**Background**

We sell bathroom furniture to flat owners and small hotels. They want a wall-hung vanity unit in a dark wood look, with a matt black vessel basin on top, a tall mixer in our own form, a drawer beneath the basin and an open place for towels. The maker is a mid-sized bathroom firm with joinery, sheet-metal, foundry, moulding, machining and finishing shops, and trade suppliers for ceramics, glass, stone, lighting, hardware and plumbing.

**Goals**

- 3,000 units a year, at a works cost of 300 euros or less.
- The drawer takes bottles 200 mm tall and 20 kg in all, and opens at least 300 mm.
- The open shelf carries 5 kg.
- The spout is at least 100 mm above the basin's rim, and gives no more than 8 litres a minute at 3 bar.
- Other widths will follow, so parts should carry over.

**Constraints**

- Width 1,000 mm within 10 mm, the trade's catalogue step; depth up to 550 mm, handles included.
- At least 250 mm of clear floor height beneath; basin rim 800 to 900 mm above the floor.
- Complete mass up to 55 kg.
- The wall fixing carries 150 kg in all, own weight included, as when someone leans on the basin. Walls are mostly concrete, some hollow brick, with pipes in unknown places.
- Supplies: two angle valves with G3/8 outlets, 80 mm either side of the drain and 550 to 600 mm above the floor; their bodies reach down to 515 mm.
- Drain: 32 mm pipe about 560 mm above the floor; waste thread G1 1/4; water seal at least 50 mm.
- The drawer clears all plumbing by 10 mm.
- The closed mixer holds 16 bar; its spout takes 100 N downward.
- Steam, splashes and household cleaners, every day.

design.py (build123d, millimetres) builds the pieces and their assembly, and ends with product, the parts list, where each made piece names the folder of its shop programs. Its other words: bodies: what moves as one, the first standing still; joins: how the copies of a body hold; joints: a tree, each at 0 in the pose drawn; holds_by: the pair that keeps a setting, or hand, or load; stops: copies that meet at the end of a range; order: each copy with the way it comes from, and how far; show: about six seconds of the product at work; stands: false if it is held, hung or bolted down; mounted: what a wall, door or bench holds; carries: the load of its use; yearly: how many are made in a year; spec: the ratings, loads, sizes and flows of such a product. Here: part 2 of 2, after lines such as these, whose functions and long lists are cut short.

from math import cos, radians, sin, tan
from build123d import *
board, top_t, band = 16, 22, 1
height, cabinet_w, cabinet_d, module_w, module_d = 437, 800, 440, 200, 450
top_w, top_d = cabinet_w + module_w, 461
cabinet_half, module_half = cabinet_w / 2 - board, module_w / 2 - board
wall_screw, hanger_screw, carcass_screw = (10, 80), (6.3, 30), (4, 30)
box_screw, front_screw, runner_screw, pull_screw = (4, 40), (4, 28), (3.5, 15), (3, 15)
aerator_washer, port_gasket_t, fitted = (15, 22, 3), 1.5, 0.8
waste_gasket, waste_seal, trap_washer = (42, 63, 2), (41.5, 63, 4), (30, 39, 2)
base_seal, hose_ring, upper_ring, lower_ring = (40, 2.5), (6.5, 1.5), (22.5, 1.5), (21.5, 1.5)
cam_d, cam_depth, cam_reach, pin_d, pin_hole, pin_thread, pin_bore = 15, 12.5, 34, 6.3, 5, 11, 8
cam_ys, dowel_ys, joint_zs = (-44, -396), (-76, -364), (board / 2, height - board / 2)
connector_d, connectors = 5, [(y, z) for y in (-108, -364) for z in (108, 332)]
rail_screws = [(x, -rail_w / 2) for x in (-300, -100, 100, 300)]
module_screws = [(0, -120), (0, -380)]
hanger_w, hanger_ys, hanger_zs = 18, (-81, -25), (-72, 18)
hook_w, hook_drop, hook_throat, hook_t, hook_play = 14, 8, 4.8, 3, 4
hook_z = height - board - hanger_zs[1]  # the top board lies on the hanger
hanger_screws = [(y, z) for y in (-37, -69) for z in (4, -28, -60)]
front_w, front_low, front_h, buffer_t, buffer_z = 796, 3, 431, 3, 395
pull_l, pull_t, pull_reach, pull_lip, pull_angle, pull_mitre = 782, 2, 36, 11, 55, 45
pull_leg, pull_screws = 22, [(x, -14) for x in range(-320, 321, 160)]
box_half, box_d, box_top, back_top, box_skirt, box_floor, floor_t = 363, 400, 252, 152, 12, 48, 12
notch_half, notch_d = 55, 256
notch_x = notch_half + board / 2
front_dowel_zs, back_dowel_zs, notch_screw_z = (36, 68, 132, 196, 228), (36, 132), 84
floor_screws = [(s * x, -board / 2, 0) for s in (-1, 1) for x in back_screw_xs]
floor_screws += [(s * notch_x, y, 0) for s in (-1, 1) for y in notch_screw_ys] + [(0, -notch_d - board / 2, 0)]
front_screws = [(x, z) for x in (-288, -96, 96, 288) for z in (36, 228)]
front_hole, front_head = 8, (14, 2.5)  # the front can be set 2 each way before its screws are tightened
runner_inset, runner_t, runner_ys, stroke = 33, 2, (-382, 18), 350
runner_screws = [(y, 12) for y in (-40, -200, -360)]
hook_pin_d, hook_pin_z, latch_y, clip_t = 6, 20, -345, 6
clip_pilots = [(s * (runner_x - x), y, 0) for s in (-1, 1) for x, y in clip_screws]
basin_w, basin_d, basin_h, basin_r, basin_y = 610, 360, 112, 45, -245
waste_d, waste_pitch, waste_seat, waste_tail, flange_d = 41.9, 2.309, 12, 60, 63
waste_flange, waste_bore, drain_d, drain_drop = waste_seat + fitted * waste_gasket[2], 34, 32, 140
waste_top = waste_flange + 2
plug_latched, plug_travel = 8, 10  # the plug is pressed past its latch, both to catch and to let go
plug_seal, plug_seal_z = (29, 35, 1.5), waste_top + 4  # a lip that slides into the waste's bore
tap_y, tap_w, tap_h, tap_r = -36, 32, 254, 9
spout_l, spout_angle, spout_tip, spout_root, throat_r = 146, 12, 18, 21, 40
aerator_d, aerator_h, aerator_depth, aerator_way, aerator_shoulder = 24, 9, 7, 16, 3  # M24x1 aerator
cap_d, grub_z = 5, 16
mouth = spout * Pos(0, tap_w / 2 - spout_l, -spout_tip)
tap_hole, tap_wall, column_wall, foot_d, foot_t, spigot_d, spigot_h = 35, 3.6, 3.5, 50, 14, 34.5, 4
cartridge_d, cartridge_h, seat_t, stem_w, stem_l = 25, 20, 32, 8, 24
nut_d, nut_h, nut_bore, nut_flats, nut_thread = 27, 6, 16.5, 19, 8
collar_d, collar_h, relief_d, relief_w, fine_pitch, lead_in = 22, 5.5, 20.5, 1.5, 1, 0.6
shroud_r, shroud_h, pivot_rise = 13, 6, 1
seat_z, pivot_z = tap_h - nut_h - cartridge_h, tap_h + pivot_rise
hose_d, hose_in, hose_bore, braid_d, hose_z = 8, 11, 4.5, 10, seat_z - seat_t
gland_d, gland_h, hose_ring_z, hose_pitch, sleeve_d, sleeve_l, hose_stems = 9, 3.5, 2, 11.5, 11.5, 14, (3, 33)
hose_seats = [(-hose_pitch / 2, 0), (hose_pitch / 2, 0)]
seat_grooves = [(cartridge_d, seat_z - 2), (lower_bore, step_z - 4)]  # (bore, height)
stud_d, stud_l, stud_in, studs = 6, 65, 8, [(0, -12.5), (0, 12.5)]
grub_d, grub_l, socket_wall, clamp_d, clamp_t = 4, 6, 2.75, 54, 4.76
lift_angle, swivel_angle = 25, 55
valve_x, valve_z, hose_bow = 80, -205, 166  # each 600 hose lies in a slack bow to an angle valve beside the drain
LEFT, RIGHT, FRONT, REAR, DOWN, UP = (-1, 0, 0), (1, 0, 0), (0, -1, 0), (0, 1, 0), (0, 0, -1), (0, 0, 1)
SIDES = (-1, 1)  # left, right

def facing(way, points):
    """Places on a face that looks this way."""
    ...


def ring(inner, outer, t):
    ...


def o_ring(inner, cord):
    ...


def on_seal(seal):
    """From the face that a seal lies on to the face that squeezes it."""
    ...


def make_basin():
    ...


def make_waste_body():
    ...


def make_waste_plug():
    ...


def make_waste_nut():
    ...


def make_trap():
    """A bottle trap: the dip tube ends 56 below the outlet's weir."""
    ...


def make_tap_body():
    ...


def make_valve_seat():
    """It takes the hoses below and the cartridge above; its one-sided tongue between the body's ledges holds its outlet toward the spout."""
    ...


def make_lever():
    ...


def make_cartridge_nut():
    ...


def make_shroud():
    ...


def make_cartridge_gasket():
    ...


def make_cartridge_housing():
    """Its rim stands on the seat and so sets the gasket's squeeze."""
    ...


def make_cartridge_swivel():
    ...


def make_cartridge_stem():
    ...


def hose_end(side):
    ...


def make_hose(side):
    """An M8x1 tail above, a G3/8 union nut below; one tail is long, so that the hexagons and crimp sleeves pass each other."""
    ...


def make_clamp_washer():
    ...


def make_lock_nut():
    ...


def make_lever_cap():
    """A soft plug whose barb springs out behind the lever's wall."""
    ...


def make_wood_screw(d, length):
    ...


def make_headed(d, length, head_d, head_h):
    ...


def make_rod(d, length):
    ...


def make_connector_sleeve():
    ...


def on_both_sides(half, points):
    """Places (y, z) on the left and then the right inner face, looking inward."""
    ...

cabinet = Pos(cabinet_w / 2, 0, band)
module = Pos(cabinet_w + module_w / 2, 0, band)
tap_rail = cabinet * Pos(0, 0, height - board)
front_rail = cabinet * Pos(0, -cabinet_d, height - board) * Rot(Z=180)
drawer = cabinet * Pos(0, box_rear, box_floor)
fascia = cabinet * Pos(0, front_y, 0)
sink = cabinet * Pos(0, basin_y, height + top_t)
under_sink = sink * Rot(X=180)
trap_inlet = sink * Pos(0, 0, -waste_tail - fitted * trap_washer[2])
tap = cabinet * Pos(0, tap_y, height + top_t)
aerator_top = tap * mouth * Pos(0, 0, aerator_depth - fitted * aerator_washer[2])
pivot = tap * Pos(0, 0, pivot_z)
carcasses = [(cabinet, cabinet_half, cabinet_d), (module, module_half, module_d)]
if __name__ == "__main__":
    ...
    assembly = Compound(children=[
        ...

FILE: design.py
        *[module * p * make_connector_sleeve() for p in facing(RIGHT, [(-module_half, y, z) for y, z in connectors])],  # Connector sleeve
        *[cabinet * p * make_headed(4, 16, 8, 3.1) for p in facing(LEFT, [(cabinet_half, y, z) for y, z in connectors])],  # Connector screw
        *[at * Pos(0, 0, hook_z) * p * make_wood_screw(*hanger_screw) for at, half, _ in carcasses for p in on_both_sides(half - hanger_w, hanger_screws)],  # Hanger screw

        *[at * p * make_wood_screw(*carcass_screw) for at in (tap_rail, front_rail) for p in facing(DOWN, [(x, y, 0) for x, y in rail_screws])],  # Carcass screw
        *[module * p * make_wood_screw(*carcass_screw) for p in facing(DOWN, [(x, y, height - board) for x, y in module_screws])],  # Carcass screw
        *[drawer * p * make_wood_screw(*box_screw) for p in facing(FRONT, [(s * notch_x, -notch_d - board, notch_screw_z) for s in SIDES])],  # Box screw
        *[drawer * p * make_wood_screw(*box_screw) for p in facing(REAR, [(s * notch_x, 0, notch_screw_z) for s in SIDES])],  # Box screw
        *[drawer * p * make_wood_screw(*box_screw) for p in facing(DOWN, floor_screws)],  # Box screw
        *[drawer * p * make_headed(*front_screw, *front_head) for p in facing(REAR, [(x, board - box_d, z) for x, z in front_screws])],  # Front screw
        *[fascia * p * make_wood_screw(*pull_screw) for p in facing(REAR, [(x, pull_t, front_h + z) for x, z in pull_screws])],  # Pull screw
        *[drawer * p * make_wood_screw(*runner_screw) for p in on_both_sides(cabinet_half - runner_t, runner_screws)],  # Runner screw
        *[drawer * Pos(0, 0, -clip_t) * p * make_wood_screw(*runner_screw) for p in facing(DOWN, clip_pilots)],  # Runner screw

        sink * make_basin(),  # Basin-1
        sink * Pos(0, 0, waste_seat) * ring(*waste_gasket),  # Waste gasket-1
        sink * make_waste_body(),  # Waste body-1
        sink * make_waste_plug(),  # Waste plug-1
        sink * Pos(0, 0, plug_seal_z) * ring(*plug_seal),  # Plug seal-1
        under_sink * ring(*waste_seal),  # Waste seal-1
        under_sink * on_seal(waste_seal) * make_waste_nut(),  # Waste nut-1
        trap_inlet * ring(*trap_washer),  # Trap washer-1
        trap_inlet * make_trap(),  # Trap-1

        tap * make_tap_body(),  # Tap body-1
        tap * make_valve_seat(),  # Valve seat-1
        tap * Pos(0, 0, seat_grooves[0][1]) * o_ring(*upper_ring),  # Upper O-ring-1
        tap * Pos(0, 0, seat_grooves[1][1]) * o_ring(*lower_ring),  # Lower O-ring-1
        tap * Pos(0, 0, seat_z) * make_cartridge_gasket(),  # Cartridge gasket-1
        tap * Pos(0, 0, seat_z) * make_cartridge_housing(),  # Cartridge housing-1
        tap * Pos(0, 0, seat_z) * make_cartridge_swivel(),  # Cartridge swivel-1
        pivot * make_cartridge_stem(),  # Cartridge stem-1
        tap * Pos(0, 0, tap_h - nut_h) * make_cartridge_nut(),  # Cartridge nut-1
        tap * Pos(0, 0, tap_h) * make_shroud(),  # Shroud-1
        pivot * make_lever(),  # Lever-1
        pivot * Pos(0, 0.05 - stem_w / 2 - grub_l, grub_z) * Rot(X=90) * make_rod(grub_d, grub_l),  # Grub screw-1
        pivot * Pos(0, 0.2 - tap_w / 2, grub_z) * Rot(X=90) * make_lever_cap(),  # Lever cap-1
        aerator_top * ring(*aerator_washer),  # Aerator washer-1
        aerator_top * Pos(0, 0, -aerator_h) * ring(aerator_way, aerator_d, aerator_h),  # Aerator-1
        tap * Pos(*hose_seats[0], hose_z) * make_hose(-1),  # Hot hose-1
        tap * Pos(*hose_seats[1], hose_z) * make_hose(1),  # Cold hose-1
        *[tap * Pos(x, y, hose_z + hose_ring_z) * o_ring(*hose_ring) for x, y in hose_seats],  # Hose O-ring
        tap * Pos(0, 0, fitted * base_seal[1] / 2) * o_ring(*base_seal),  # Base seal-1
        *[tap * Pos(x, y, stud_in) * make_rod(stud_d, stud_l) for x, y in studs],  # Stud
        tap_rail * Pos(0, tap_y, -clamp_t) * make_clamp_washer(),  # Clamp washer-1
        *[tap_rail * Pos(x, tap_y + y, -clamp_t) * Rot(X=180) * make_lock_nut() for x, y in studs],  # Stud nut
    ])


def made(material, finish, *names, **more):
    return {name: {"folder": name.lower().replace(" ", "_"), "material": material, "finish": finish, **more} for name in names}


def bought(unit, material, finish, *names, **more):
    return {name: {"bought": unit, "material": material, "finish": finish, **more} for name in names}


def thread(male, d, pitch, start, end, at=Pos()):
    ends = [list((at * Pos(0, 0, z)).position) for z in (start, end)]
    return {"male": male, "d": d, "pitch": pitch, "from": ends[0], "to": ends[1]}


def copies(name, first, last):
    return [f"{name}-{n}" for n in range(first, last + 1)]


def put(way, travel, *names):
    return {"put": names, "from": way, "travel": travel}


def point(at, x=0, y=0, z=0):
    return list((at * Pos(x, y, z)).position)


def with_bands(panel, *hardware):
    """A group, named after the panel, of it, its edge bands and its hardware."""
    return {"group": panel, "steps": [{"put": [panel]}, *[put(way, 20, strip) for strip, way in banded[panel].items()], *hardware]}


def fitted_side(panel, n, inward, hardware):
    """Side n of the four, with its hanger and its own hardware."""
    return with_bands(panel, put(inward, 30, f"Hanger-{n}"), put(inward, 40, *copies("Hanger screw", 6 * n - 5, 6 * n)), *hardware)


def cabinet_hardware(n, inward, fixed_rail):
    return [put(inward, 50, fixed_rail, f"Running rail-{n}"),
            put(inward, 50, *copies("Runner screw", 3 * n - 2, 3 * n)), put(inward, 30, *copies("Cam pin", 5 * n - 4, 5 * n))]


decor = "walnut"
black = "#161616 paint"  # powder on tap and waste, but a matt glaze on the basin
flat_seals = {"Waste gasket": waste_gasket, "Waste seal": waste_seal, "Trap washer": trap_washer, "Aerator washer": aerator_washer}
o_rings = {"Base seal": base_seal, "Hose O-ring": hose_ring, "Upper O-ring": upper_ring, "Lower O-ring": lower_ring}
cross_names = ["Cabinet bottom-1", "Cabinet bottom-1", "Tap rail-1", "Front rail-1", "Back rail-1"]
dowelled = [(f"Cabinet {hand} side-1", panel) for hand in ("left", "right") for panel in cross_names]
dowelled += [(f"Module {hand} side-1", f"Module {panel}-1") for hand in ("left", "right") for panel in ("bottom", "top") for _ in dowel_ys]
dowelled += [(f"Drawer {hand} side-1", f"Drawer {panel}-1") for hand in ("left", "right")
             for panel, zs in (("inner front", front_dowel_zs), (f"{hand} back", back_dowel_zs)) for _ in zs]
banded = {
    "Countertop-1": {"Top end band-1": LEFT, "Top end band-2": RIGHT, "Top front band-1": FRONT, "Top rear band-1": REAR},
    "Cabinet left side-1": {"Cabinet foot band-1": DOWN, "Side band-1": FRONT},
    "Cabinet right side-1": {"Cabinet foot band-2": DOWN, "Side band-2": FRONT},
    "Module left side-1": {"Module foot band-1": DOWN, "Side band-3": FRONT},
    "Module right side-1": {"Module foot band-2": DOWN, "Side band-4": FRONT},
    "Cabinet bottom-1": {"Cabinet band-1": FRONT}, "Front rail-1": {"Cabinet band-2": FRONT}, "Back rail-1": {"Cabinet band-3": UP},
    "Module bottom-1": {"Module band-1": FRONT}, "Module top-1": {"Module band-2": FRONT}, "Shelf-1": {"Shelf band-1": FRONT},
    "Drawer front-1": {"Drawer end band-1": LEFT, "Drawer end band-2": RIGHT, "Drawer long band-1": DOWN, "Drawer long band-2": UP},
    "Drawer left side-1": {"Box side band-1": UP}, "Drawer right side-1": {"Box side band-2": UP},
    "Drawer left back-1": {"Box back band-1": UP}, "Drawer right back-1": {"Box back band-2": UP},
    "Notch side-1": {"Notch side band-1": UP}, "Notch side-2": {"Notch side band-2": UP},
    "Drawer inner front-1": {"Box front band-1": UP}, "Notch end-1": {"Notch end band-1": UP}}
drawer_walls = [panel for panel in banded if panel.startswith(("Drawer", "Notch"))]
box_panels = ["Drawer left side", "Drawer right side", "Drawer inner front", "Drawer left back", "Drawer right back",
              "Drawer bottom", "Notch side", "Notch end"]

product = {
    "name": "Wall-hung vanity unit with vessel basin",
    "yearly": 3000,
    "pieces": {
        # The board is faced MDF of 650 kg/m3
        **made("MDF", decor, "Cabinet left side", "Cabinet right side", "Cabinet bottom", "Tap rail", "Front rail", "Back rail",
               "Module left side", "Module right side", "Module bottom", "Module top", "Module back", "Shelf",
               "Countertop", "Drawer front", *box_panels),
        **made("ABS", decor, "Top front band", "Top rear band", "Top end band", "Side band", "Cabinet band", "Module band",
               "Cabinet foot band", "Module foot band", "Shelf band", "Drawer long band", "Drawer end band",
               "Box side band", "Box front band", "Box back band", "Notch side band", "Notch end band"),
        **made("aluminium 6063-T6", "polished aluminium", "Pull"),
        **made("structural steel S355", "zinc steel", "Wall rail", "Clamp washer"),
        **made("brass CuZn21Si3P", black, "Tap body", threads=[
            thread(False, nut_d, fine_pitch, tap_h - nut_thread, tap_h), thread(False, aerator_d, fine_pitch, 0, aerator_depth - 1.5, mouth),
            *[thread(False, stud_d, 1, -spigot_h, stud_in + 2, Pos(stud)) for stud in studs]]),
        **made("brass CuZn21Si3P", "brass", "Valve seat", threads=[
            thread(False, hose_d, fine_pitch, gland_h, hose_in + 2, Pos(*place, hose_z)) for place in hose_seats]),
        **made("zinc", black, "Lever", threads=[thread(False, grub_d, 0.7, 0, grub_l, Pos(0, -stem_w / 2, grub_z) * Rot(X=90))]),
        **made("brass C360", "brass", "Cartridge nut", threads=[
            thread(True, nut_d, fine_pitch, lead_in, nut_h), thread(True, collar_d, fine_pitch, nut_h + relief_w, nut_h + collar_h)]),
        **made("brass C360", black, "Shroud", threads=[thread(False, collar_d, fine_pitch, 0, shroud_h)]),
        **bought("glazed ceramic vessel basin 610 x 360 x 112", "ceramic", black, "Basin", grams=10000),
        **bought("ceramic disc mixer valve cartridge 25", "acetal (POM)", "blue plastic",
                 "Cartridge housing", "Cartridge swivel", "Cartridge stem"),
        **bought("ceramic disc mixer valve cartridge 25", "silicone", "blue plastic", "Cartridge gasket"),
        # The aerator's mesh and flow limiter stay undrawn
        **bought("aerator M24x1, 6 l/min", "brass", black, "Aerator", threads=[thread(True, aerator_d, fine_pitch, aerator_h / 2, aerator_h)]),

        # A hose has a stainless braid and brass ends on its rubber
        **{name: {"bought": "braided EPDM hose M8x1 to G3/8, 600 long, 16 bar", "material": "rubber EPDM", "finish": "stainless steel", "grams": 100,
                  "threads": [thread(True, hose_d, fine_pitch, gland_h, hose_in), thread(False, 16.66, 1.337, 0, 9, Pos(hose_end(s)))]}
           for s, name in zip(SIDES, ("Hot hose", "Cold hose"))},
        **{name: {"bought": "ORING {}x{}".format(*size), "material": "rubber EPDM", "finish": "black rubber"} for name, size in o_rings.items()},
        # The waste's spring and latch stay undrawn
        **bought("unslotted push-latch basin waste G1 1/4", "brass", black, "Waste body", threads=[thread(True, waste_d, waste_pitch, -waste_tail, 0)]),
        **bought("unslotted push-latch basin waste G1 1/4", "brass", black, "Waste plug"),
        **bought("unslotted push-latch basin waste G1 1/4", "rubber EPDM", "black rubber", "Plug seal"),
        **bought("flanged back nut G1 1/4", "brass", "brass", "Waste nut", threads=[thread(False, waste_d, waste_pitch, 0, 12)]),
        **bought("bottle trap G1 1/4 x 32 with union nut", "PP", "white plastic", "Trap", threads=[thread(False, waste_d, waste_pitch, 0, 14)]),

        **{name: {"bought": "EPDM washer {} x {} x {}".format(*seal), "material": "rubber EPDM", "finish": "black rubber"}
           for name, seal in flat_seals.items()},
        **bought("concealed soft-close drawer slide, 400 long, 350 travel, 40 kg", "steel", "zinc steel",
                 "Left fixed rail", "Right fixed rail", "Running rail", grams=400),
        **bought("runner release clip, left", "acetal (POM)", "orange plastic", "Left clip"),
        **bought("runner release clip, right", "acetal (POM)", "orange plastic", "Right clip"),
        # A hanger's two screws move its hook up and in; it is drawn in one piece, as set
        **bought("adjustable cabinet hanger for a 4 mm rail, 130 kg", "steel", "zinc steel", "Hanger", grams=180),
        **bought("countersunk Euro screw 6.3 x 30", "steel", "zinc steel", "Hanger screw",
                 threads=[thread(True, hanger_screw[0], -2, -hanger_screw[0] / 2, -hanger_screw[1])]),
        **bought("nylon wall plug 12 x 60", "PA6", "grey plastic", "Wall plug"),
        **bought("large washer ISO 7093 M10", "steel", "zinc steel", "Wall washer"),
        **bought("coach screw DIN 571 10 x 80", "steel", "zinc steel", "Wall screw", threads=[thread(True, wall_screw[0], -4.5, 0, -wall_screw[1])]),
        **bought("cam connector 15 with screw-in pin 34", "zinc", "zinc steel", "Cam"),
        **bought("cam connector 15 with screw-in pin 34", "steel", "zinc steel", "Cam pin", threads=[thread(True, pin_d, -2, 0, -pin_thread)]),
        **bought("fluted beech dowel 8 x 35", "beech", "beech", "Dowel"),
        **bought("connector sleeve M4 x 27", "steel", "nickel", "Connector sleeve", threads=[thread(False, 4, 0.7, -27, -10)]),
        **bought("shelf support 5 with locating peg", "zinc", "nickel", "Shelf support"),
        **bought("barbed cover plug 5", "TPE", "#161616 plastic", "Lever cap"),
        **bought("washer-head drawer front screw 4 x 28", "steel", "zinc steel", "Front screw",
                 threads=[thread(True, front_screw[0], -1.8, 0, -front_screw[1])]),
        "Connector screw": {"bought": "ISO7045 M4x16"},
        **{name: {"bought": f"WOOD {d}x{length}"} for name, (d, length) in {
            "Carcass screw": carcass_screw, "Box screw": box_screw, "Runner screw": runner_screw, "Pull screw": pull_screw}.items()},
        # Grub screw and studs go in with thread locker
        **bought("ISO4026 M4x6", "stainless steel 304", "stainless steel", "Grub screw"),
        **bought("ROD M6x65", "stainless steel 304", "stainless steel", "Stud"),
        "Stud nut": {"bought": "ISO7040 M6"},
        "Buffer": {"bought": "FOOT 8x3"},
    },
    "bodies": {
        "carcass": [],
        "drawer": [*drawer_walls, *[strip for panel in drawer_walls for strip in banded[panel]], "Drawer bottom-1", "Pull-1",
                   "Left clip-1", "Right clip-1", *copies("Running rail", 1, 2), *copies("Buffer", 1, 2), *copies("Dowel", 19, 32),
                   *copies("Box screw", 1, 13), *copies("Front screw", 1, 8), *copies("Pull screw", 1, 5), *copies("Runner screw", 7, 10)],
        "swivel": ["Cartridge swivel-1"],
        "lever": ["Cartridge stem-1", "Lever-1", "Grub screw-1", "Lever cap-1"],
        "plug": ["Waste plug-1", "Plug seal-1"],
    },
    "joins": [
        *[[strip, panel, "glue"] for panel, strips in banded.items() for strip in strips],
        *[[f"Dowel-{n}", panel, "glue"] for n, pair in enumerate(dowelled, 1) for panel in pair],
        *[[f"Shelf support-{n}", f"Module {'left' if n < 3 else 'right'} side-1", "press"] for n in range(1, 5)],
        *[["Shelf-1", support, "rests"] for support in copies("Shelf support", 1, 4)],
        # Each hook hangs over the rail's flange, while the sides' rear edges bear on the wall below
        *[[hanger, "Wall rail-1", "rests"] for hanger in copies("Hanger", 1, 4)],
        *[[buffer, "Drawer front-1", "glue"] for buffer in copies("Buffer", 1, 2)],
        ["Left clip-1", "Running rail-1", "snap"], ["Right clip-1", "Running rail-2", "snap"],
        ["Basin-1", "Countertop-1", "glue"],  # a bed of sanitary silicone
        ["Lever cap-1", "Lever-1", "snap"],
    ],
    "joints": [
        {"name": "drawer", "type": "slide", "on": "carcass", "moves": "drawer", "at": point(drawer, 0, -box_d / 2, -10),
         "axis": FRONT, "range": [0, stroke], "holds_by": ["Running rail-1", "Left fixed rail-1"]},  # the slide's spring holds it shut
        {"name": "temperature", "type": "hinge", "on": "carcass", "moves": "swivel", "at": point(pivot), "axis": UP,
         "range": [-swivel_angle, swivel_angle], "holds_by": ["Cartridge swivel-1", "Cartridge housing-1"]},
        {"name": "flow", "type": "hinge", "on": "swivel", "moves": "lever", "at": point(pivot), "axis": LEFT,
         "range": [0, lift_angle], "holds_by": ["Cartridge stem-1", "Cartridge swivel-1"]},
        {"name": "plug", "type": "slide", "on": "carcass", "moves": "plug", "at": point(sink), "axis": DOWN,
         "range": [0, plug_travel], "holds_by": ["Waste plug-1", "Waste body-1"]},
    ],
    "stops": [
        {"joint": "drawer", "at": 0, "between": ["Buffer-1", "Side band-1"]},
        {"joint": "drawer", "at": stroke, "between": ["Running rail-1", "Left fixed rail-1"]},
        *[{"joint": "temperature", "at": s * swivel_angle, "between": ["Cartridge swivel-1", "Cartridge housing-1"]} for s in SIDES],
        *[{"joint": "flow", "at": end, "between": ["Cartridge stem-1", "Cartridge swivel-1"]} for end in (0, lift_angle)],
        *[{"joint": "plug", "at": end, "between": ["Waste plug-1", "Waste body-1"]} for end in (0, plug_travel)],
    ],
    "order": [
        {"put": copies("Wall plug", 1, 8)},  # the two lower ones are drilled for through the back rail, once it hangs level
        put(FRONT, 20, "Wall rail-1"),
        put(FRONT, 20, *copies("Wall washer", 1, 6)), put(FRONT, 90, *copies("Wall screw", 1, 6)),
        {"group": "cabinet", "steps": [
            fitted_side("Cabinet left side-1", 1, RIGHT, cabinet_hardware(1, RIGHT, "Left fixed rail-1")),
            fitted_side("Cabinet right side-1", 2, LEFT, cabinet_hardware(2, LEFT, "Right fixed rail-1")),
            *[with_bands(panel) for panel in ("Cabinet bottom-1", "Front rail-1", "Back rail-1")],
            {"put": ["@Cabinet left side-1"]},
            put(RIGHT, 30, *copies("Dowel", 1, 5)),
            *[put(RIGHT, 50, panel) for panel in ("@Cabinet bottom-1", "@Front rail-1", "Tap rail-1", "@Back rail-1")],
            put(RIGHT, 30, *copies("Dowel", 6, 10)),
            put(RIGHT, 60, "@Cabinet right side-1"),
            put(DOWN, 20, *copies("Cam", 1, 8)),  # each cam is then given half a turn, which draws its pin in
            put(REAR, 20, *copies("Cam", 9, 10))]},
        {"put": ["@cabinet"], "path": [[0, 0, hook_drop + 2], [0, -60, 0]]},
        {"group": "module", "steps": [
            fitted_side("Module left side-1", 3, RIGHT, [put(RIGHT, 20, *copies("Shelf support", 1, 2), *copies("Dowel", 11, 14))]),
            fitted_side("Module right side-1", 4, LEFT, [put(LEFT, 20, *copies("Shelf support", 3, 4), *copies("Dowel", 15, 18))]),
            with_bands("Module bottom-1"), with_bands("Module top-1"),
            {"put": ["@Module left side-1"]},
            put(RIGHT, 40, "@Module bottom-1"), put(RIGHT, 40, "@Module top-1"),
            put(RIGHT, module_w, "Module back-1"),
            put(RIGHT, 40, "@Module right side-1")]},
        {"put": ["@module"], "path": [[0, 0, hook_drop + 2], [0, -500, 0]]},
        put(RIGHT, 40, *copies("Connector sleeve", 1, 4)),
        put(LEFT, 30, *copies("Connector screw", 1, 4)),
        put(FRONT, 20, *copies("Wall washer", 7, 8)), put(FRONT, 90, *copies("Wall screw", 7, 8)),
        with_bands("Countertop-1"),
        put(UP, 50, "@Countertop-1"),
        put(DOWN, 40, *copies("Carcass screw", 1, 10)),
        {"group": "mixer", "steps": [
            {"put": ["Tap body-1"]},
            {"group": "seat", "steps": [{"put": ["Valve seat-1"]}, put(UP, 10, "Upper O-ring-1"), put(DOWN, 20, "Lower O-ring-1")]},
            {"group": "hot", "steps": [{"put": ["Hot hose-1"]}, put(UP, 20, "Hose O-ring-1")]},
            {"group": "cold", "steps": [{"put": ["Cold hose-1"]}, put(UP, 20, "Hose O-ring-2")]},
            # The hoses are fed up through the body, screwed into the seat above it, short tail first, and go home with it
            put(UP, 80, "@seat"), put(DOWN, 300, "@hot"), put(DOWN, 300, "@cold"),
            put(UP, 40, "Cartridge gasket-1", "Cartridge housing-1", "Cartridge swivel-1", "Cartridge stem-1"),
            put(UP, 40, "Cartridge nut-1"), put(UP, 40, "Shroud-1"), put(UP, 40, "Lever-1"),
            put(FRONT, 20, "Grub screw-1"), put(FRONT, 10, "Lever cap-1"),
            *[put(list(-Plane(mouth).z_dir), 20, name) for name in ("Aerator washer-1", "Aerator-1")],
            put(DOWN, 20, *copies("Stud", 1, 2)), put(DOWN, 70, "Base seal-1")]},
        put(UP, 420, "@mixer"),  # the hoses' nuts go through the hole one at a time
        {"put": ["Clamp washer-1"], "path": [[0, 0, -20], [-60, 0, 0]]},
        put(DOWN, 25, *copies("Stud nut", 1, 2)),
        {"group": "basin", "steps": [
            {"put": ["Basin-1"]},
            put(UP, 110, "Waste gasket-1"), put(UP, 180, "Waste body-1", "Waste plug-1", "Plug seal-1"),
            put(DOWN, 70, "Waste seal-1"), put(DOWN, 70, "Waste nut-1")]},
        {"put": ["@basin"], "path": [[0, 0, waste_tail + 10], [0, -400, 0]]},
        {"group": "trap", "steps": [{"put": ["Trap-1"]}, put(UP, 20, "Trap washer-1")]},
        put(DOWN, 30, "@trap"),
        {"group": "drawer", "steps": [
            *[with_bands(panel) for panel in drawer_walls],
            {"put": ["Drawer bottom-1"]},
            *[put(UP, 150, f"@{panel}") for panel in (*copies("Notch side", 1, 2), "Notch end-1", "Drawer left back-1", "Drawer right back-1")],
            put(FRONT, 45, *copies("Box screw", 1, 2)), put(REAR, 45, *copies("Box screw", 3, 4)), put(DOWN, 45, *copies("Box screw", 5, 13)),
            put(FRONT, 20, "@Drawer inner front-1"),
            put(LEFT, 30, *copies("Dowel", 19, 25)), put(RIGHT, 30, *copies("Dowel", 26, 32)),
            put(LEFT, 30, "@Drawer left side-1"), put(RIGHT, 30, "@Drawer right side-1"),
            put(DOWN, 20, "Left clip-1", "Right clip-1"), put(DOWN, 30, *copies("Runner screw", 7, 10)),
            {"group": "front", "steps": [
                {"put": ["@Drawer front-1"]},
                put(UP, 30, "Pull-1"), put(REAR, 20, *copies("Pull screw", 1, 5), *copies("Buffer", 1, 2))]},
            put(FRONT, 30, "@front"), put(REAR, 35, *copies("Front screw", 1, 8))]},
        put(FRONT, 420, "@drawer"),
        with_bands("Shelf-1"),
        {"put": ["@Shelf-1"], "path": [[0, 0, 10], [0, -450, 0]]},
    ],
    "show": [
        {"move": {"plug": plug_travel}, "seconds": 0.3},
        {"move": {"plug": plug_latched, "flow": lift_angle}, "seconds": 0.6},
        {"move": {"temperature": -45}, "seconds": 0.5},
        {"move": {"temperature": 45}, "seconds": 0.8},
        {"move": {"temperature": 0, "flow": 0, "plug": plug_travel}, "seconds": 0.7},
        {"move": {"plug": 0}, "seconds": 0.3},
        {"move": {"drawer": stroke}, "seconds": 1.5},
        {"move": {"drawer": 0}, "seconds": 1.5},
    ],
    "carries": [{"on": ["Basin-1"], "newtons": 800}, {"on": ["Drawer bottom-1"], "newtons": 200}, {"on": ["Shelf-1"], "newtons": 50}],
    "stands": False,
    "mounted": ["Wall rail-1", *copies("Wall screw", 1, 8)],  # the wall holds each screw by its plug
    "spec": {
        "size": [top_w, None, None],
        "mates": [["Waste body-1", "G1 1/4"], ["Hot hose-1", "G3/8"], ["Cold hose-1", "G3/8"]],
        "loads": [{"on": "Tap body-1", "newtons": 100, "way": DOWN, "at": point(tap * mouth, z=spout_tip)}],
        "flows": [
            *[{"of": "water", "bar": 16, "in": point(tap, s * valve_x, 0, valve_z + 12), "out": point(tap * mouth),
               "open": {"flow": lift_angle}, "shut": {"flow": 0}, "bore": 4} for s in SIDES],
            {"of": "water", "bar": 0, "in": point(sink, 36, 0, waste_top + 4), "out": point(trap_inlet, 0, -basin_y - 5, -drain_drop),
             "open": {"plug": 0}, "shut": {"plug": plug_latched}},
        ],
    },
}
